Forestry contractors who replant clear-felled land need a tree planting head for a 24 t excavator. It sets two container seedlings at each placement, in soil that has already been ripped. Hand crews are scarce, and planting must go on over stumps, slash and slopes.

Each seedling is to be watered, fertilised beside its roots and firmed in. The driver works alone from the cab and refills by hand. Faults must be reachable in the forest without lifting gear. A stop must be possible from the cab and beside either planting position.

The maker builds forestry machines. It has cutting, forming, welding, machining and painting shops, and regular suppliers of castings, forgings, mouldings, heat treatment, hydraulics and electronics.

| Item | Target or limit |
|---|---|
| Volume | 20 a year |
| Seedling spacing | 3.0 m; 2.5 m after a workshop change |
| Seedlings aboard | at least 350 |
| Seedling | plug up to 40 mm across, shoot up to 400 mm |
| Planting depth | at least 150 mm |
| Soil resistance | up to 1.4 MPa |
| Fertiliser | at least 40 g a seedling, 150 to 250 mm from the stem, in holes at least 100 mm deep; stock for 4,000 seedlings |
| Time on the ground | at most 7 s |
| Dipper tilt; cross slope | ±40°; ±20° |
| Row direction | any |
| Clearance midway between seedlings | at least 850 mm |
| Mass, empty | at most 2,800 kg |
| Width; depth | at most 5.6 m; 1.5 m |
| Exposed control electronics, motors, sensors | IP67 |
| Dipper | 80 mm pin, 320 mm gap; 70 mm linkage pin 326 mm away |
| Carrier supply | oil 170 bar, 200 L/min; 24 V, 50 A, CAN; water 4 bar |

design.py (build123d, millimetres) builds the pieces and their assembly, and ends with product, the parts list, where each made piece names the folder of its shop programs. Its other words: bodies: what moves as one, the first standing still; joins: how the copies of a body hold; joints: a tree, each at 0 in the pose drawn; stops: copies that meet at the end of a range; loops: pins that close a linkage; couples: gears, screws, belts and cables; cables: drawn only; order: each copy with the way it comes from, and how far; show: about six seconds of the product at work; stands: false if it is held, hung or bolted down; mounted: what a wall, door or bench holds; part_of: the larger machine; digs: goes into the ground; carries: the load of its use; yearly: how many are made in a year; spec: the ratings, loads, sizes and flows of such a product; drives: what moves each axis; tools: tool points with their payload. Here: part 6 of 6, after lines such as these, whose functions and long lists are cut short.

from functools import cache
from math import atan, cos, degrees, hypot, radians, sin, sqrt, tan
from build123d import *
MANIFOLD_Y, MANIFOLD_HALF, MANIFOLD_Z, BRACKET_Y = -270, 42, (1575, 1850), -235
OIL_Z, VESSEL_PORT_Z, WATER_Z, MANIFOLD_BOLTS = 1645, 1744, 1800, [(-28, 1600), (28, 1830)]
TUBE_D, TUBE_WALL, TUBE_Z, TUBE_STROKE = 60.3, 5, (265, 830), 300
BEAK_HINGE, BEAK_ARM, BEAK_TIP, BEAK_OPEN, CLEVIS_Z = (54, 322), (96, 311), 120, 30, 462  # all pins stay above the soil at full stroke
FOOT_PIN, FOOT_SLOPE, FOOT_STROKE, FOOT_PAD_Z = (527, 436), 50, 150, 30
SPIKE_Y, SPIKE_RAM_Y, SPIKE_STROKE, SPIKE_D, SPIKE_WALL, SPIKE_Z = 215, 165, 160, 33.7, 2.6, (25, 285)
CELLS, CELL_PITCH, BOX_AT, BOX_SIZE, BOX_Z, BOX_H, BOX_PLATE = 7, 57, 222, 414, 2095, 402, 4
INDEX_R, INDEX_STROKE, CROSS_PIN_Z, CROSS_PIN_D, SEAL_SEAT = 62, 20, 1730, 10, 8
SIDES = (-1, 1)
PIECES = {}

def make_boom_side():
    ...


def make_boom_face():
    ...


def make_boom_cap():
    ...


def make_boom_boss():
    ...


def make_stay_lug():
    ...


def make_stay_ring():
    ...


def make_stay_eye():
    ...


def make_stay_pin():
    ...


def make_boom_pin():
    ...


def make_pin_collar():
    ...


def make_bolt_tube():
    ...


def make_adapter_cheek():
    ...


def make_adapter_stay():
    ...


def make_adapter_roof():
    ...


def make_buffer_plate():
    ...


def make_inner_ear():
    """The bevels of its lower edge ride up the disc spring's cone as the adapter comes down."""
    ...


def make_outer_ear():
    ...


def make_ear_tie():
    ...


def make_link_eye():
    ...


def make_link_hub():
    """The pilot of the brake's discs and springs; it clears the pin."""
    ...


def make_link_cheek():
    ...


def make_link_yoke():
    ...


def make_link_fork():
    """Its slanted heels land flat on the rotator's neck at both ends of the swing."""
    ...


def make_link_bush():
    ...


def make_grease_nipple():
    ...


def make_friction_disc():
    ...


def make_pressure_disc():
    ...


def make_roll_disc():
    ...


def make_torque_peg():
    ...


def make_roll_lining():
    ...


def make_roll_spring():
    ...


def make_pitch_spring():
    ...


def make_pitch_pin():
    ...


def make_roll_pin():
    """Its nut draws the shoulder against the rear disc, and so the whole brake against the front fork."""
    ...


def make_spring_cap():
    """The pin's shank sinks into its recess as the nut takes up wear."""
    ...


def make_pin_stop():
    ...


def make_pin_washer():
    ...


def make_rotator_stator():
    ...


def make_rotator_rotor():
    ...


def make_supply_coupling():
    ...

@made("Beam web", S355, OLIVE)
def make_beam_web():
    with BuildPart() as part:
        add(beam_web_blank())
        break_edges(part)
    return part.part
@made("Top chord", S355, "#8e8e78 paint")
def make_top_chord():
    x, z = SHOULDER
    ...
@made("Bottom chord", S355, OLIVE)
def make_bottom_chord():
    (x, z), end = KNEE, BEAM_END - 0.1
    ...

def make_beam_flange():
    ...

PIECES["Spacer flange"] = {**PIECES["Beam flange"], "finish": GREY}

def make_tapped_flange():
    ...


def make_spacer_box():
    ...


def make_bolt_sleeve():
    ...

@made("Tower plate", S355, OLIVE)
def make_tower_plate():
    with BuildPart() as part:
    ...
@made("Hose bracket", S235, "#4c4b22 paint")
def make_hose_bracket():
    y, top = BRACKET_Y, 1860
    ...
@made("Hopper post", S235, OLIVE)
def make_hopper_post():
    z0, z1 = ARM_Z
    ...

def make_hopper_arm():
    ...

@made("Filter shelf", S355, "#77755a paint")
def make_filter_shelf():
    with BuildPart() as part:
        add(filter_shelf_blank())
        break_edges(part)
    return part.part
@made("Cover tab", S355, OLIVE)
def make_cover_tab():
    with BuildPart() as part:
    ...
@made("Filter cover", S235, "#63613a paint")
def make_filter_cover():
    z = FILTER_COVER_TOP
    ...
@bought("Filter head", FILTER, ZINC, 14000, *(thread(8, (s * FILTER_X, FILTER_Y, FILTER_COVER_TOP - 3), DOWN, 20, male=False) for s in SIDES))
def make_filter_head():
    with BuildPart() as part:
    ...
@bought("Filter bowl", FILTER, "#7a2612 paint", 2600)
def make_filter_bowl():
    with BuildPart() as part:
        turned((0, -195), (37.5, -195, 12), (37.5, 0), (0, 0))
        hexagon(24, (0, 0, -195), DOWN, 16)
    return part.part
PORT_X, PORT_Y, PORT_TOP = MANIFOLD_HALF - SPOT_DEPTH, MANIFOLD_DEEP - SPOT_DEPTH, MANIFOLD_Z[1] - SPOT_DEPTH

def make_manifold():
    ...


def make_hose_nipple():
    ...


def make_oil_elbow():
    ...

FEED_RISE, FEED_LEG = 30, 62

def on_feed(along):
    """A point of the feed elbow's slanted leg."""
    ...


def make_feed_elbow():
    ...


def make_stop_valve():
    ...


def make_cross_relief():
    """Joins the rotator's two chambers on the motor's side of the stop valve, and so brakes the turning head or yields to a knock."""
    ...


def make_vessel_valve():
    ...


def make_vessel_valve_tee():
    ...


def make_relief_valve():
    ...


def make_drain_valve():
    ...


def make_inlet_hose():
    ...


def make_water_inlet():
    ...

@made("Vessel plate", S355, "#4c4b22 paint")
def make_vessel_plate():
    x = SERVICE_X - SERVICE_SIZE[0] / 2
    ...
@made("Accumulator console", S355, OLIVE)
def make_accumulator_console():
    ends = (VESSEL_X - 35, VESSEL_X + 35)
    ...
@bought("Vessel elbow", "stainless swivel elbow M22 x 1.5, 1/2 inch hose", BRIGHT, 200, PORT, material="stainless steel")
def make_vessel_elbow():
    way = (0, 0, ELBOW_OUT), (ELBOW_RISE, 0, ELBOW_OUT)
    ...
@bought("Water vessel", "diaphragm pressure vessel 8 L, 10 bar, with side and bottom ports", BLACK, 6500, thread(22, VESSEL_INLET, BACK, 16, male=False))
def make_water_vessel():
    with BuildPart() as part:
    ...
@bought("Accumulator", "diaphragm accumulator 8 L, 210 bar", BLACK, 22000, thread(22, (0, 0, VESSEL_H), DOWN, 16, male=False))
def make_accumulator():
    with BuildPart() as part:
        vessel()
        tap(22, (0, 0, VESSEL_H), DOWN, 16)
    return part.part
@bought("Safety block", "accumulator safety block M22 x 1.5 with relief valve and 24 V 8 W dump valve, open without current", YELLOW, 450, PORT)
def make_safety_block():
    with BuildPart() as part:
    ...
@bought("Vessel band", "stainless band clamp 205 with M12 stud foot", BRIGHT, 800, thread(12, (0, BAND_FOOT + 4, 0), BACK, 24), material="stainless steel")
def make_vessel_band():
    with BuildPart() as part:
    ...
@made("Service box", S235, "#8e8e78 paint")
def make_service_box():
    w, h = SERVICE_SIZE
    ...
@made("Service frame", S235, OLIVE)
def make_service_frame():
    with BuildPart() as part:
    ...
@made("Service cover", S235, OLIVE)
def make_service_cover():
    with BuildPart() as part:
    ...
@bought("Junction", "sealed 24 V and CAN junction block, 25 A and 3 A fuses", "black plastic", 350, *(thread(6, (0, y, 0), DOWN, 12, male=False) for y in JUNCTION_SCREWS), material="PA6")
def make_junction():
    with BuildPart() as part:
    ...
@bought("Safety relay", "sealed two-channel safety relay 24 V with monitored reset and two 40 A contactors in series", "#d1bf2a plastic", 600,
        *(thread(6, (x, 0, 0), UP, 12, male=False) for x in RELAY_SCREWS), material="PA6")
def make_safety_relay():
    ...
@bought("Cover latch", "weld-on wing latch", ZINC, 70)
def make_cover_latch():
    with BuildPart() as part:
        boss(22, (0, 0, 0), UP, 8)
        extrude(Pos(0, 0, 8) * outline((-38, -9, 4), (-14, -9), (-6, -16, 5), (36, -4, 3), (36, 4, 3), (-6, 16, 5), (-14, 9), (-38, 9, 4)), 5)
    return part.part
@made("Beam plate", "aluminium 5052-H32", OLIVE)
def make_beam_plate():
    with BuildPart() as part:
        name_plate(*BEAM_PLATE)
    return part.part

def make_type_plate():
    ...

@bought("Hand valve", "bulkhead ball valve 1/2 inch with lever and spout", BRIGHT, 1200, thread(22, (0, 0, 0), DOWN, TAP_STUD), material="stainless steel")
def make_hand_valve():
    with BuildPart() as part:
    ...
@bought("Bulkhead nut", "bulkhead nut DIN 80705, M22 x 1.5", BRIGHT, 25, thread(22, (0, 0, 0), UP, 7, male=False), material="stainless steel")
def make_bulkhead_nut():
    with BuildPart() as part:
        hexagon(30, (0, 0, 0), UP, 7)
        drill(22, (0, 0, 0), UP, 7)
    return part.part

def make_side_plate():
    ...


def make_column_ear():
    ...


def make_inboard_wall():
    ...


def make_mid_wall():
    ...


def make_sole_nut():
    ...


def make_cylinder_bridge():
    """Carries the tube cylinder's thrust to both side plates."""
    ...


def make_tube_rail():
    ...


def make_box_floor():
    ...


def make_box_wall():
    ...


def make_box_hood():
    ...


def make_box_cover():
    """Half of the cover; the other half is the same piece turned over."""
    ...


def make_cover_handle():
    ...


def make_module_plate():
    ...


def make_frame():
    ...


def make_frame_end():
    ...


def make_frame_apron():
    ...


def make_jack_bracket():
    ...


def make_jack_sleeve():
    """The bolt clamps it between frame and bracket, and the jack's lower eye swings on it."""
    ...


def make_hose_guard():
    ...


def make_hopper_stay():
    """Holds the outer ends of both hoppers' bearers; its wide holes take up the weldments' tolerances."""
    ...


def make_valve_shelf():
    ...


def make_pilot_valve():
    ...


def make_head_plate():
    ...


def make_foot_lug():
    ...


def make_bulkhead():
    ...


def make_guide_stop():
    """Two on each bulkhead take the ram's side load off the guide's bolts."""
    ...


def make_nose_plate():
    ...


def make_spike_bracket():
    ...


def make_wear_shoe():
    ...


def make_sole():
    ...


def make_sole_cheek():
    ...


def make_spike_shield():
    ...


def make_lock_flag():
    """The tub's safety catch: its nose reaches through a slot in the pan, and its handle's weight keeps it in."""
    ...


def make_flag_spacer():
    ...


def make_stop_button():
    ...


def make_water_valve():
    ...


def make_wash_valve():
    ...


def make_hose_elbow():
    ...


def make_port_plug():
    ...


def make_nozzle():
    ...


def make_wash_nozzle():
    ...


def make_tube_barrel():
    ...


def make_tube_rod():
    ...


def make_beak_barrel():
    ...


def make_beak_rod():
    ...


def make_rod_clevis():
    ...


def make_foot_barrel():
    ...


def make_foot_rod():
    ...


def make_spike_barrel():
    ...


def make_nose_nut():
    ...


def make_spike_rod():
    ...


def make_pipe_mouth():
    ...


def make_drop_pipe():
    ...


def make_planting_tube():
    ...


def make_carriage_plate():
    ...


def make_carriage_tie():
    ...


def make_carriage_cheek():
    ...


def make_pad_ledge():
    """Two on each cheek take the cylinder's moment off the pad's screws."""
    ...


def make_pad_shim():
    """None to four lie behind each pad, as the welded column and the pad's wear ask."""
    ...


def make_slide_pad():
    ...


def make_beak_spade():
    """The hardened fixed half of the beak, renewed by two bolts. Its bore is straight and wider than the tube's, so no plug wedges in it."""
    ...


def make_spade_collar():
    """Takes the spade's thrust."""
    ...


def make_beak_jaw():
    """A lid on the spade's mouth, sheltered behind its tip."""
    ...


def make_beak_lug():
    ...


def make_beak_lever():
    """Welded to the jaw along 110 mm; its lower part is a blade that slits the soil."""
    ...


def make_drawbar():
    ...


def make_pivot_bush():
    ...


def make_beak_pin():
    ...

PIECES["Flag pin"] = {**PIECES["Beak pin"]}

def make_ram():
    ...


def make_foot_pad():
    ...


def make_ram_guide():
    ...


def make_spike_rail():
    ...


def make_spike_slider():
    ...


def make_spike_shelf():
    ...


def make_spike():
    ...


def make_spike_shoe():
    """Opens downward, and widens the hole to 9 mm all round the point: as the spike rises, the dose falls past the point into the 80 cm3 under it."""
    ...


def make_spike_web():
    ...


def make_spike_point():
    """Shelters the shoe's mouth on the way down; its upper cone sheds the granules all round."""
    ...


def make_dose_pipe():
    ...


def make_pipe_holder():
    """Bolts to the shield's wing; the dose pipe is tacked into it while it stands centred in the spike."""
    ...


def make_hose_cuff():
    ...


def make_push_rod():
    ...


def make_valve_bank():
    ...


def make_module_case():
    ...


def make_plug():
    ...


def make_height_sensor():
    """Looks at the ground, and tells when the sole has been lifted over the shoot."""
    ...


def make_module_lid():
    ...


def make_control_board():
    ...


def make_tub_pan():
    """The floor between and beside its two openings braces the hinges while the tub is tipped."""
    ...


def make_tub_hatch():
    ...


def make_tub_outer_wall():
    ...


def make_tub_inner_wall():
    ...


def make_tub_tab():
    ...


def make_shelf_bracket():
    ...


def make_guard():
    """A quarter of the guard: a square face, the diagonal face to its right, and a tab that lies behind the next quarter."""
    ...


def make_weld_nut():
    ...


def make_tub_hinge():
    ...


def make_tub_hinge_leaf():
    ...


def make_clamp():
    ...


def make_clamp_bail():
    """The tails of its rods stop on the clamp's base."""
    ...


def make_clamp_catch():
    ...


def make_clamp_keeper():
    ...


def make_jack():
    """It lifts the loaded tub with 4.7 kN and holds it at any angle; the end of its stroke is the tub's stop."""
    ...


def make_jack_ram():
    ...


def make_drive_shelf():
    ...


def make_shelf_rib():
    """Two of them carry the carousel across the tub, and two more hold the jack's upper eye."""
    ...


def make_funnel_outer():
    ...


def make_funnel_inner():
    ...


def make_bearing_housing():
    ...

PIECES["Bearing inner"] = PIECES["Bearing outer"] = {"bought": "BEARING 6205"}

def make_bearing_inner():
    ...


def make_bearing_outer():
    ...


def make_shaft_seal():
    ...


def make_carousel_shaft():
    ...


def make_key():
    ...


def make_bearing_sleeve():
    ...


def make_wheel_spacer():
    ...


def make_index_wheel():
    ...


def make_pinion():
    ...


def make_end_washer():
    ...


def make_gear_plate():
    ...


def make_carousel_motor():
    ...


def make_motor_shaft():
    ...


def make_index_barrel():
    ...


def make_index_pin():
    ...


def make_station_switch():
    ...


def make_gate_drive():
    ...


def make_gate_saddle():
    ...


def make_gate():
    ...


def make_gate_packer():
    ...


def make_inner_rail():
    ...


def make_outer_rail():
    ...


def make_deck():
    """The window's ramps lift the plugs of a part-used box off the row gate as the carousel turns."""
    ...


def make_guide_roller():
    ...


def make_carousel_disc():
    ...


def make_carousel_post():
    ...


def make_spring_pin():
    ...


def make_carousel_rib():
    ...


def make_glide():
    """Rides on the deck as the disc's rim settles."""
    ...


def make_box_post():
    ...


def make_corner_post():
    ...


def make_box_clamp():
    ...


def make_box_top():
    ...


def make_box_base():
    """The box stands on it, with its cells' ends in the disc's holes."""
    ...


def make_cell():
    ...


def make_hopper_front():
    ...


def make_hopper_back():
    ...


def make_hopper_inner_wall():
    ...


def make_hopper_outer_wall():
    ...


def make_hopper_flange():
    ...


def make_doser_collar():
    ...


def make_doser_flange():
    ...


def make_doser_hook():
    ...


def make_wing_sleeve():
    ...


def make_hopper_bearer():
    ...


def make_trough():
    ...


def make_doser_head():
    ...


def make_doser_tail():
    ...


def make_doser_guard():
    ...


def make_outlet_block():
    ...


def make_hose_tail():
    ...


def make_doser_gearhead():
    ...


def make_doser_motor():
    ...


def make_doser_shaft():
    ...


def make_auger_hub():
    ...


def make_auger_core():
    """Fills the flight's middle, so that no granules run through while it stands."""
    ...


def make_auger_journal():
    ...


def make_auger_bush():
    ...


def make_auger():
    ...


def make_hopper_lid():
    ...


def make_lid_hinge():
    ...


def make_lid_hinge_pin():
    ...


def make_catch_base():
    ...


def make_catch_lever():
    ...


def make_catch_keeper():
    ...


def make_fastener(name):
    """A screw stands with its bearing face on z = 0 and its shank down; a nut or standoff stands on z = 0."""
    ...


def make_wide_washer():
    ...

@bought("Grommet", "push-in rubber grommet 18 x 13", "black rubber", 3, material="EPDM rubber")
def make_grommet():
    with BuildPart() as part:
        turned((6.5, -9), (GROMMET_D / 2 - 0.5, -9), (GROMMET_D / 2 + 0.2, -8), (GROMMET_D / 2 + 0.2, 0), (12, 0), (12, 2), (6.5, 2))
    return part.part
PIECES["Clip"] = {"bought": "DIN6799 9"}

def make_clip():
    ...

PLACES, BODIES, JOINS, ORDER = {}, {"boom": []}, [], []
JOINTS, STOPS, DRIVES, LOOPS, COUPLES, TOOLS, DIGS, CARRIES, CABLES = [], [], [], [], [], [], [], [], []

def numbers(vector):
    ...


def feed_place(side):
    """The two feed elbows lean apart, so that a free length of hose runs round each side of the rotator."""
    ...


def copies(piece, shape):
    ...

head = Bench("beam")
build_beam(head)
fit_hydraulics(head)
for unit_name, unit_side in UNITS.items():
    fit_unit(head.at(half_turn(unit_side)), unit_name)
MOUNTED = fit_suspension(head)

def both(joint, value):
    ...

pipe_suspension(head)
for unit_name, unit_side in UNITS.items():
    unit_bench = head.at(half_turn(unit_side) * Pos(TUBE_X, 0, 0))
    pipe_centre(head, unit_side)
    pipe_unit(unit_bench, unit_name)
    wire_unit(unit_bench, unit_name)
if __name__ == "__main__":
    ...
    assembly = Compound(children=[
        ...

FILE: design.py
        *copies("Manifold", make_manifold()),  # Manifold
        *copies("Oil elbow", make_oil_elbow()),  # Oil elbow
        *copies("Vessel valve", make_vessel_valve()),  # Vessel valve
        *copies("Hose nipple", make_hose_nipple()),  # Hose nipple
        *copies("Vessel valve tee", make_vessel_valve_tee()),  # Vessel valve tee
        *copies("Relief valve", make_relief_valve()),  # Relief valve
        *copies("Drain valve", make_drain_valve()),  # Drain valve
        *copies("Inlet hose", make_inlet_hose()),  # Inlet hose
        *copies("Water inlet", make_water_inlet()),  # Water inlet
        *copies("Feed elbow", make_feed_elbow()),  # Feed elbow
        *copies("Side plate", make_side_plate()),  # Side plate
        *copies("Tube rail", make_tube_rail()),  # Tube rail
        *copies("Sole nut", make_sole_nut()),  # Sole nut
        *copies("Inboard wall", make_inboard_wall()),  # Inboard wall
        *copies("Mid wall", make_mid_wall()),  # Mid wall
        *copies("Cylinder bridge", make_cylinder_bridge()),  # Cylinder bridge
        *copies("Bulkhead", make_bulkhead()),  # Bulkhead
        *copies("Guide stop", make_guide_stop()),  # Guide stop
        *copies("Head plate", make_head_plate()),  # Head plate
        *copies("Foot lug", make_foot_lug()),  # Foot lug
        *copies("Nose plate", make_nose_plate()),  # Nose plate
        *copies("Tapped flange", make_tapped_flange()),  # Tapped flange
        *copies("Box floor", make_box_floor()),  # Box floor
        *copies("Box wall", make_box_wall()),  # Box wall
        *copies("Weld nut", make_weld_nut()),  # Weld nut
        *copies("Module plate", make_module_plate()),  # Module plate
        *copies("Spike bracket", make_spike_bracket()),  # Spike bracket
        *copies("Column ear", make_column_ear()),  # Column ear
        *copies("Frame", make_frame()),  # Frame
        *copies("Frame end", make_frame_end()),  # Frame end
        *copies("Hopper stay", make_hopper_stay()),  # Hopper stay
        *copies("Hose guard", make_hose_guard()),  # Hose guard
        *copies("Frame apron", make_frame_apron()),  # Frame apron
        *copies("Jack bracket", make_jack_bracket()),  # Jack bracket
        *copies("Box hood", make_box_hood()),  # Box hood
        *copies("Type plate", make_type_plate()),  # Type plate
        *copies("Water valve", make_water_valve()),  # Water valve
        *copies("Port plug", make_port_plug()),  # Port plug
        *copies("Hose elbow", make_hose_elbow()),  # Hose elbow
        *copies("Nozzle", make_nozzle()),  # Nozzle
        *copies("Wash valve", make_wash_valve()),  # Wash valve
        *copies("Wash nozzle", make_wash_nozzle()),  # Wash nozzle
        *copies("Planting tube", make_planting_tube()),  # Planting tube
        *copies("Carriage plate", make_carriage_plate()),  # Carriage plate
        *copies("Carriage tie", make_carriage_tie()),  # Carriage tie
        *copies("Carriage cheek", make_carriage_cheek()),  # Carriage cheek
        *copies("Pad ledge", make_pad_ledge()),  # Pad ledge
        *copies("Spade collar", make_spade_collar()),  # Spade collar
        *copies("Beak lug", make_beak_lug()),  # Beak lug
        *copies("Pivot bush", make_pivot_bush()),  # Pivot bush
        *copies("Beak spade", make_beak_spade()),  # Beak spade
        *copies("Pad shim", make_pad_shim()),  # Pad shim
        *copies("Slide pad", make_slide_pad()),  # Slide pad
        *copies("Wide washer", make_wide_washer()),  # Wide washer
        *copies("Beak jaw", make_beak_jaw()),  # Beak jaw
        *copies("Beak lever", make_beak_lever()),  # Beak lever
        *copies("Beak barrel", make_beak_barrel()),  # Beak barrel
        *copies("Beak rod", make_beak_rod()),  # Beak rod
        *copies("Rod clevis", make_rod_clevis()),  # Rod clevis
        *copies("Drawbar", make_drawbar()),  # Drawbar
        *copies("Beak pin", make_beak_pin()),  # Beak pin
        *copies("Clip", make_clip()),  # Clip
        *copies("Tube barrel", make_tube_barrel()),  # Tube barrel
        *copies("Tube rod", make_tube_rod()),  # Tube rod
        *copies("Pipe mouth", make_pipe_mouth()),  # Pipe mouth
        *copies("Drop pipe", make_drop_pipe()),  # Drop pipe
        *copies("Ram guide", make_ram_guide()),  # Ram guide
        *copies("Ram", make_ram()),  # Ram
        *copies("Foot pad", make_foot_pad()),  # Foot pad
        *copies("Foot barrel", make_foot_barrel()),  # Foot barrel
        *copies("Foot rod", make_foot_rod()),  # Foot rod
        *copies("Wear shoe", make_wear_shoe()),  # Wear shoe
        *copies("Spike barrel", make_spike_barrel()),  # Spike barrel
        *copies("Spike rod", make_spike_rod()),  # Spike rod
        *copies("Nose nut", make_nose_nut()),  # Nose nut
        *copies("Push rod", make_push_rod()),  # Push rod
        *copies("Spike slider", make_spike_slider()),  # Spike slider
        *copies("Spike shelf", make_spike_shelf()),  # Spike shelf
        *copies("Spike", make_spike()),  # Spike
        *copies("Spike shoe", make_spike_shoe()),  # Spike shoe
        *copies("Spike web", make_spike_web()),  # Spike web
        *copies("Spike point", make_spike_point()),  # Spike point
        *copies("Spike rail", make_spike_rail()),  # Spike rail
        *copies("Sole", make_sole()),  # Sole
        *copies("Sole cheek", make_sole_cheek()),  # Sole cheek
        *copies("Spike shield", make_spike_shield()),  # Spike shield
        *copies("Pipe holder", make_pipe_holder()),  # Pipe holder
        *copies("Dose pipe", make_dose_pipe()),  # Dose pipe
        *copies("Hose cuff", make_hose_cuff()),  # Hose cuff
        *copies("Valve bank", make_valve_bank()),  # Valve bank
        *copies("Module case", make_module_case()),  # Module case
        *copies("Control board", make_control_board()),  # Control board
        *copies("Module lid", make_module_lid()),  # Module lid
        *copies("Plug", make_plug()),  # Plug
        *copies("Height sensor", make_height_sensor()),  # Height sensor
        *copies("Box cover", make_box_cover()),  # Box cover
        *copies("Cover handle", make_cover_handle()),  # Cover handle
        *copies("Stop button", make_stop_button()),  # Stop button
        *copies("Tub pan", make_tub_pan()),  # Tub pan
        *copies("Tub inner wall", make_tub_inner_wall()),  # Tub inner wall
        *copies("Tub outer wall", make_tub_outer_wall()),  # Tub outer wall
        *copies("Shelf bracket", make_shelf_bracket()),  # Shelf bracket
        *copies("Tub tab", make_tub_tab()),  # Tub tab
        *copies("Tub hinge", make_tub_hinge()),  # Tub hinge
        *copies("Tub hinge leaf", make_tub_hinge_leaf()),  # Tub hinge leaf
        *copies("Clamp", make_clamp()),  # Clamp
        *copies("Clamp bail", make_clamp_bail()),  # Clamp bail
        *copies("Clamp catch", make_clamp_catch()),  # Clamp catch
        *copies("Clamp keeper", make_clamp_keeper()),  # Clamp keeper
        *copies("Tub hatch", make_tub_hatch()),  # Tub hatch
        *copies("Flag spacer", make_flag_spacer()),  # Flag spacer
        *copies("Lock flag", make_lock_flag()),  # Lock flag
        *copies("Flag pin", make_beak_pin()),  # Flag pin
        *copies("Drive shelf", make_drive_shelf()),  # Drive shelf
        *copies("Shelf rib", make_shelf_rib()),  # Shelf rib
        *copies("Bearing housing", make_bearing_housing()),  # Bearing housing
        *copies("Funnel outer", make_funnel_outer()),  # Funnel outer
        *copies("Funnel inner", make_funnel_inner()),  # Funnel inner
        *copies("Bearing outer", make_bearing_outer()),  # Bearing outer
        *copies("Bearing inner", make_bearing_inner()),  # Bearing inner
        *copies("Carousel shaft", make_carousel_shaft()),  # Carousel shaft
        *copies("Shaft seal", make_shaft_seal()),  # Shaft seal
        *copies("Bearing sleeve", make_bearing_sleeve()),  # Bearing sleeve
        *copies("Gear plate", make_gear_plate()),  # Gear plate
        *copies("Carousel motor", make_carousel_motor()),  # Carousel motor
        *copies("Motor shaft", make_motor_shaft()),  # Motor shaft
        *copies("Index barrel", make_index_barrel()),  # Index barrel
        *copies("Index pin", make_index_pin()),  # Index pin
        *copies("Station switch", make_station_switch()),  # Station switch
        *copies("Wheel spacer", make_wheel_spacer()),  # Wheel spacer
        *copies("Key", make_key()),  # Key
        *copies("Index wheel", make_index_wheel()),  # Index wheel
        *copies("Pinion", make_pinion()),  # Pinion
        *copies("End washer", make_end_washer()),  # End washer
        *copies("Jack", make_jack()),  # Jack
        *copies("Jack ram", make_jack_ram()),  # Jack ram
        *copies("Jack sleeve", make_jack_sleeve()),  # Jack sleeve
        *copies("Gate drive", make_gate_drive()),  # Gate drive
        *copies("Gate saddle", make_gate_saddle()),  # Gate saddle
        *copies("Inner rail", make_inner_rail()),  # Inner rail
        *copies("Outer rail", make_outer_rail()),  # Outer rail
        *copies("Gate", make_gate()),  # Gate
        *copies("Gate packer", make_gate_packer()),  # Gate packer
        *copies("Deck", make_deck()),  # Deck
        *copies("Guide roller", make_guide_roller()),  # Guide roller
        *copies("Carousel disc", make_carousel_disc()),  # Carousel disc
        *copies("Carousel post", make_carousel_post()),  # Carousel post
        *copies("Box post", make_box_post()),  # Box post
        *copies("Carousel rib", make_carousel_rib()),  # Carousel rib
        *copies("Corner post", make_corner_post()),  # Corner post
        *copies("Glide", make_glide()),  # Glide
        *copies("Spring pin", make_spring_pin()),  # Spring pin
        *copies("Guard", make_guard()),  # Guard
        *copies("Box top", make_box_top()),  # Box top
        *copies("Cell", make_cell()),  # Cell
        *copies("Box base", make_box_base()),  # Box base
        *copies("Box clamp", make_box_clamp()),  # Box clamp
        *copies("Spacer box", make_spacer_box()),  # Spacer box
        *copies("Spacer flange", make_beam_flange()),  # Spacer flange
        *copies("Bolt sleeve", make_bolt_sleeve()),  # Bolt sleeve
        *copies("Hopper front", make_hopper_front()),  # Hopper front
        *copies("Hopper inner wall", make_hopper_inner_wall()),  # Hopper inner wall
        *copies("Hopper outer wall", make_hopper_outer_wall()),  # Hopper outer wall
        *copies("Hopper back", make_hopper_back()),  # Hopper back
        *copies("Hopper flange", make_hopper_flange()),  # Hopper flange
        *copies("Doser hook", make_doser_hook()),  # Doser hook
        *copies("Hopper bearer", make_hopper_bearer()),  # Hopper bearer
        *copies("Hopper lid", make_hopper_lid()),  # Hopper lid
        *copies("Lid hinge", make_lid_hinge()),  # Lid hinge
        *copies("Lid hinge pin", make_lid_hinge_pin()),  # Lid hinge pin
        *copies("Catch base", make_catch_base()),  # Catch base
        *copies("Catch lever", make_catch_lever()),  # Catch lever
        *copies("Catch keeper", make_catch_keeper()),  # Catch keeper
        *copies("Trough", make_trough()),  # Trough
        *copies("Doser head", make_doser_head()),  # Doser head
        *copies("Doser tail", make_doser_tail()),  # Doser tail
        *copies("Doser flange", make_doser_flange()),  # Doser flange
        *copies("Auger bush", make_auger_bush()),  # Auger bush
        *copies("Doser collar", make_doser_collar()),  # Doser collar
        *copies("Wing sleeve", make_wing_sleeve()),  # Wing sleeve
        *copies("Outlet block", make_outlet_block()),  # Outlet block
        *copies("Hose tail", make_hose_tail()),  # Hose tail
        *copies("Auger hub", make_auger_hub()),  # Auger hub
        *copies("Auger core", make_auger_core()),  # Auger core
        *copies("Auger journal", make_auger_journal()),  # Auger journal
        *copies("Auger", make_auger()),  # Auger
        *copies("Doser gearhead", make_doser_gearhead()),  # Doser gearhead
        *copies("Doser motor", make_doser_motor()),  # Doser motor
        *copies("Doser shaft", make_doser_shaft()),  # Doser shaft
        *copies("Doser guard", make_doser_guard()),  # Doser guard
        *copies("Hopper arm", make_hopper_arm()),  # Hopper arm
        *copies("Valve shelf", make_valve_shelf()),  # Valve shelf
        *copies("Pilot valve", make_pilot_valve()),  # Pilot valve
        *copies("Rotator rotor", make_rotator_rotor()),  # Rotator rotor
        *copies("Rotator stator", make_rotator_stator()),  # Rotator stator
        *copies("Link bush", make_link_bush()),  # Link bush
        *copies("Grease nipple", make_grease_nipple()),  # Grease nipple
        *copies("Stop valve", make_stop_valve()),  # Stop valve
        *copies("Cross relief", make_cross_relief()),  # Cross relief
        *copies("Link yoke", make_link_yoke()),  # Link yoke
        *copies("Link fork", make_link_fork()),  # Link fork
        *copies("Torque peg", make_torque_peg()),  # Torque peg
        *copies("Pin stop", make_pin_stop()),  # Pin stop
        *copies("Link eye", make_link_eye()),  # Link eye
        *copies("Link hub", make_link_hub()),  # Link hub
        *copies("Link cheek", make_link_cheek()),  # Link cheek
        *copies("Roll disc", make_roll_disc()),  # Roll disc
        *copies("Roll lining", make_roll_lining()),  # Roll lining
        *copies("Roll pin", make_roll_pin()),  # Roll pin
        *copies("Roll spring", make_roll_spring()),  # Roll spring
        *copies("Spring cap", make_spring_cap()),  # Spring cap
        *copies("Friction disc", make_friction_disc()),  # Friction disc
        *copies("Pressure disc", make_pressure_disc()),  # Pressure disc
        *copies("Pitch spring", make_pitch_spring()),  # Pitch spring
        *copies("Adapter stay", make_adapter_stay()),  # Adapter stay
        *copies("Adapter roof", make_adapter_roof()),  # Adapter roof
        *copies("Inner ear", make_inner_ear()),  # Inner ear
        *copies("Outer ear", make_outer_ear()),  # Outer ear
        *copies("Adapter cheek", make_adapter_cheek()),  # Adapter cheek
        *copies("Buffer plate", make_buffer_plate()),  # Buffer plate
        *copies("Pin collar", make_pin_collar()),  # Pin collar
        *copies("Ear tie", make_ear_tie()),  # Ear tie
        *copies("Pitch pin", make_pitch_pin()),  # Pitch pin
        *copies("Pin washer", make_pin_washer()),  # Pin washer
        *copies("Boom boss", make_boom_boss()),  # Boom boss
        *copies("Boom side", make_boom_side()),  # Boom side
        *copies("Boom face", make_boom_face()),  # Boom face
        *copies("Boom cap", make_boom_cap()),  # Boom cap
        *copies("Stay lug", make_stay_lug()),  # Stay lug
        *copies("Stay ring", make_stay_ring()),  # Stay ring
        *copies("Stay eye", make_stay_eye()),  # Stay eye
        *copies("Supply coupling", make_supply_coupling()),  # Supply coupling
        *copies("Boom pin", make_boom_pin()),  # Boom pin
        *copies("Stay pin", make_stay_pin()),  # Stay pin
        *copies("Bolt tube", make_bolt_tube()),  # Bolt tube
        *copies("Bolt M6x10", make_fastener("Bolt M6x10")),  # Bolt M6x10
        *copies("Bolt M6x16", make_fastener("Bolt M6x16")),  # Bolt M6x16
        *copies("Bolt M8x12", make_fastener("Bolt M8x12")),  # Bolt M8x12
        *copies("Bolt M8x20", make_fastener("Bolt M8x20")),  # Bolt M8x20
        *copies("Bolt M8x25", make_fastener("Bolt M8x25")),  # Bolt M8x25
        *copies("Bolt M8x30", make_fastener("Bolt M8x30")),  # Bolt M8x30
        *copies("Bolt M10x12", make_fastener("Bolt M10x12")),  # Bolt M10x12
        *copies("Bolt M10x16", make_fastener("Bolt M10x16")),  # Bolt M10x16
        *copies("Bolt M10x20", make_fastener("Bolt M10x20")),  # Bolt M10x20
        *copies("Bolt M10x25", make_fastener("Bolt M10x25")),  # Bolt M10x25
        *copies("Bolt M10x110", make_fastener("Bolt M10x110")),  # Bolt M10x110
        *copies("Bolt M12x30", make_fastener("Bolt M12x30")),  # Bolt M12x30
        *copies("Bolt M12x75", make_fastener("Bolt M12x75")),  # Bolt M12x75
        *copies("Bolt M12x90", make_fastener("Bolt M12x90")),  # Bolt M12x90
        *copies("Bolt M12x120", make_fastener("Bolt M12x120")),  # Bolt M12x120
        *copies("Bolt M16x35", make_fastener("Bolt M16x35")),  # Bolt M16x35
        *copies("Bolt M16x40", make_fastener("Bolt M16x40")),  # Bolt M16x40
        *copies("Bolt M16x45", make_fastener("Bolt M16x45")),  # Bolt M16x45
        *copies("Bolt M16x60", make_fastener("Bolt M16x60")),  # Bolt M16x60
        *copies("Bolt M16x70", make_fastener("Bolt M16x70")),  # Bolt M16x70
        *copies("Bolt M16x180", make_fastener("Bolt M16x180")),  # Bolt M16x180
        *copies("Bolt M20x40", make_fastener("Bolt M20x40")),  # Bolt M20x40
        *copies("Bolt M20x100", make_fastener("Bolt M20x100")),  # Bolt M20x100
        *copies("Cap screw M3x8", make_fastener("Cap screw M3x8")),  # Cap screw M3x8
        *copies("Cap screw M4x16", make_fastener("Cap screw M4x16")),  # Cap screw M4x16
        *copies("Cap screw M6x10", make_fastener("Cap screw M6x10")),  # Cap screw M6x10
        *copies("Cap screw M6x12", make_fastener("Cap screw M6x12")),  # Cap screw M6x12
        *copies("Cap screw M6x16", make_fastener("Cap screw M6x16")),  # Cap screw M6x16
        *copies("Cap screw M6x80", make_fastener("Cap screw M6x80")),  # Cap screw M6x80
        *copies("Cap screw M8x20", make_fastener("Cap screw M8x20")),  # Cap screw M8x20
        *copies("Cap screw M8x30", make_fastener("Cap screw M8x30")),  # Cap screw M8x30
        *copies("Cap screw M8x45", make_fastener("Cap screw M8x45")),  # Cap screw M8x45
        *copies("Cap screw M10x90", make_fastener("Cap screw M10x90")),  # Cap screw M10x90
        *copies("Lock nut M8", make_fastener("Lock nut M8")),  # Lock nut M8
        *copies("Lock nut M10", make_fastener("Lock nut M10")),  # Lock nut M10
        *copies("Lock nut M12", make_fastener("Lock nut M12")),  # Lock nut M12
        *copies("Lock nut M16", make_fastener("Lock nut M16")),  # Lock nut M16
        *copies("Lock nut M20", make_fastener("Lock nut M20")),  # Lock nut M20
        *copies("Set screw M8x16", make_fastener("Set screw M8x16")),  # Set screw M8x16
        *copies("Standoff M6x75", make_fastener("Standoff M6x75")),  # Standoff M6x75
        *copies("Standoff M6x85", make_fastener("Standoff M6x85")),  # Standoff M6x85
        *copies("Standoff M6x95", make_fastener("Standoff M6x95")),  # Standoff M6x95
        *copies("Sunk screw M4x16", make_fastener("Sunk screw M4x16")),  # Sunk screw M4x16
        *copies("Sunk screw M4x25", make_fastener("Sunk screw M4x25")),  # Sunk screw M4x25
        *copies("Sunk screw M6x20", make_fastener("Sunk screw M6x20")),  # Sunk screw M6x20
        *copies("Sunk screw M6x30", make_fastener("Sunk screw M6x30")),  # Sunk screw M6x30
        *copies("Washer M6", make_fastener("Washer M6")),  # Washer M6
        *copies("Washer M10", make_fastener("Washer M10")),  # Washer M10
        *copies("Washer M20", make_fastener("Washer M20")),  # Washer M20
        *copies("Wing nut M10", make_fastener("Wing nut M10")),  # Wing nut M10
    ])

product = {
    "name": "Twin tree planting head for excavators",
    "yearly": 20,
    "pieces": PIECES,
    "bodies": BODIES,
    "joins": JOINS,
    "joints": JOINTS[-3:] + JOINTS[:-3],
    "stops": STOPS,
    "loops": LOOPS,
    "couples": COUPLES,
    "drives": DRIVES,
    "tools": TOOLS,
    "carries": CARRIES,
    # Supply: 24 V 50 A and CAN from the excavator, by the coupling plate and the rotator's slip ring to each unit's junction (25 A main fuse, 3 A for the logic).
    # Stop: one two-channel loop runs from the cab through the slip ring, both safety relays and both stop buttons (7 mm cables). When it opens, the 40 A contactors
    # cut +24S on both units, the stop valve shuts both rotator lines, and the dump valves empty both accumulators (5 mm cables); only the cab's reset closes it again.
    # Rails on each unit's board: +24S, 25 A, from the contactors, for all that moves; +24L, 1 A, for the sensors; +5V, 0.5 A, from a 72 V regulator behind a 53 V clamp.
    # Each load has one lead on 0 V and is switched in its plus lead, so a chafed core blows its fuse and starts nothing; the valve outputs are read back.
    # Twelve valve coils, 1.25 A each (tube, beak, foot, spikes, carousel, index pin, oil on), four at most at once: one 8 mm cable to the valve bank.
    # A cylinder moves only with "oil on" as well, which the controller drops when a switch sticks. Water valve, 0.4 A: 6 mm cable. Four 5 A fuses feed the valves.
    # Two doser motors, 3.75 A and 7.8 A at peak: a 7.5 A fuse, a switch and a shunt with its amplifier (0.5 V/A) each; Hall pulses count the dose and show a jam, 7 mm cables.
    # Two gate servos with encoders, 2.5 A and 4.5 A at peak: a 5 A fuse each, their own drivers on +24S and CAN, 7 mm cables. Each CAN terminal has a TVS array.
    # Gates and dosers never run together, so a unit draws 2 x 7.8 + 4 x 1.25 + 0.4 = 21 A at most.
    # Tube position, sole height, oil pressure, and the switches of beak, foot, both spikes, index pin and station: divider inputs, 5 mm cables.
    # Brakes: without current the valves shut and hold each cylinder and motor, the index pin springs in, and the gates' screws lock. A cross-port relief guards the shut rotator.
    # Oil at 170 bar passes the rotator's swivel, the manifold and the filters to each valve bank; water at 4 bar passes the manifold to each nozzle.
    "cables": CABLES,
    "order": ORDER,
    # Only the head's weight holds it down, so the spikes start when the tube has stopped.
    # A full box comes round, and each unit sets one seedling. The doses fall as the spikes rise. The beak stays open round the shoot:
    # it shuts only when the height sensor finds that the excavator has lifted the sole 450 mm, over the tallest seedling.
    "show": [
        {"move": {"beam": 30, "link": 4, "rotator case": 3} | both("index pin", INDEX_STROKE), "seconds": 1},
        {"move": {"beam": 0, "link": 0, "rotator case": 0} | both("carousel", 90), "seconds": 2},
        {"move": both("index pin", 0), "seconds": 0.2},
        {"move": both("tube", TUBE_STROKE) | both("row gate", CELL_PITCH), "seconds": 1.2},
        {"move": both("cell gate", CELL_PITCH) | both("hinge-side spike", SPIKE_STROKE) | both("clamp-side spike", SPIKE_STROKE), "seconds": 1},
        {"move": both("beak", BEAK_OPEN), "seconds": 0.4},
        {"move": both("tube", 0) | both("hinge-side spike", 0) | both("clamp-side spike", 0) | both("hinge-side hopper auger", -360) | both("clamp-side hopper auger", -360), "seconds": 1.2},
        {"move": both("foot", FOOT_STROKE), "seconds": 0.8},
        {"move": both("foot", 0), "seconds": 0.8},
    ],
    "stands": False,
    "mounted": [MOUNTED],
    "part_of": "24 t excavator",
    "digs": DIGS,
    "spec": {
        "grams": 2470000,
        "size": [5000, 1360, None],
        "volts": 24,
        "ip": 67,  # of the module, motors and sensors only
        "loads": [{"on": TOOLS[0]["on"], "newtons": 9600, "way": [0, 0, 1], "at": TOOLS[0]["at"]}, {"in": "Manifold-1", "bar": 170}],
        "flows": [{"of": "water", "bar": 4, "in": [0, MANIFOLD_Y - 38, PORT_TOP + 198], "out": [side * 90, MANIFOLD_Y, WATER_Z], "bore": 12} for side in SIDES]
        + [{"of": "oil", "bar": 170, "in": numbers((feed_place(side) * Pos(on_feed(FEED_LEG - 5))).position), "out": [side * (PORT_X + 88), MANIFOLD_Y, OIL_Z - 96], "bore": 12} for side in SIDES],
    },
}
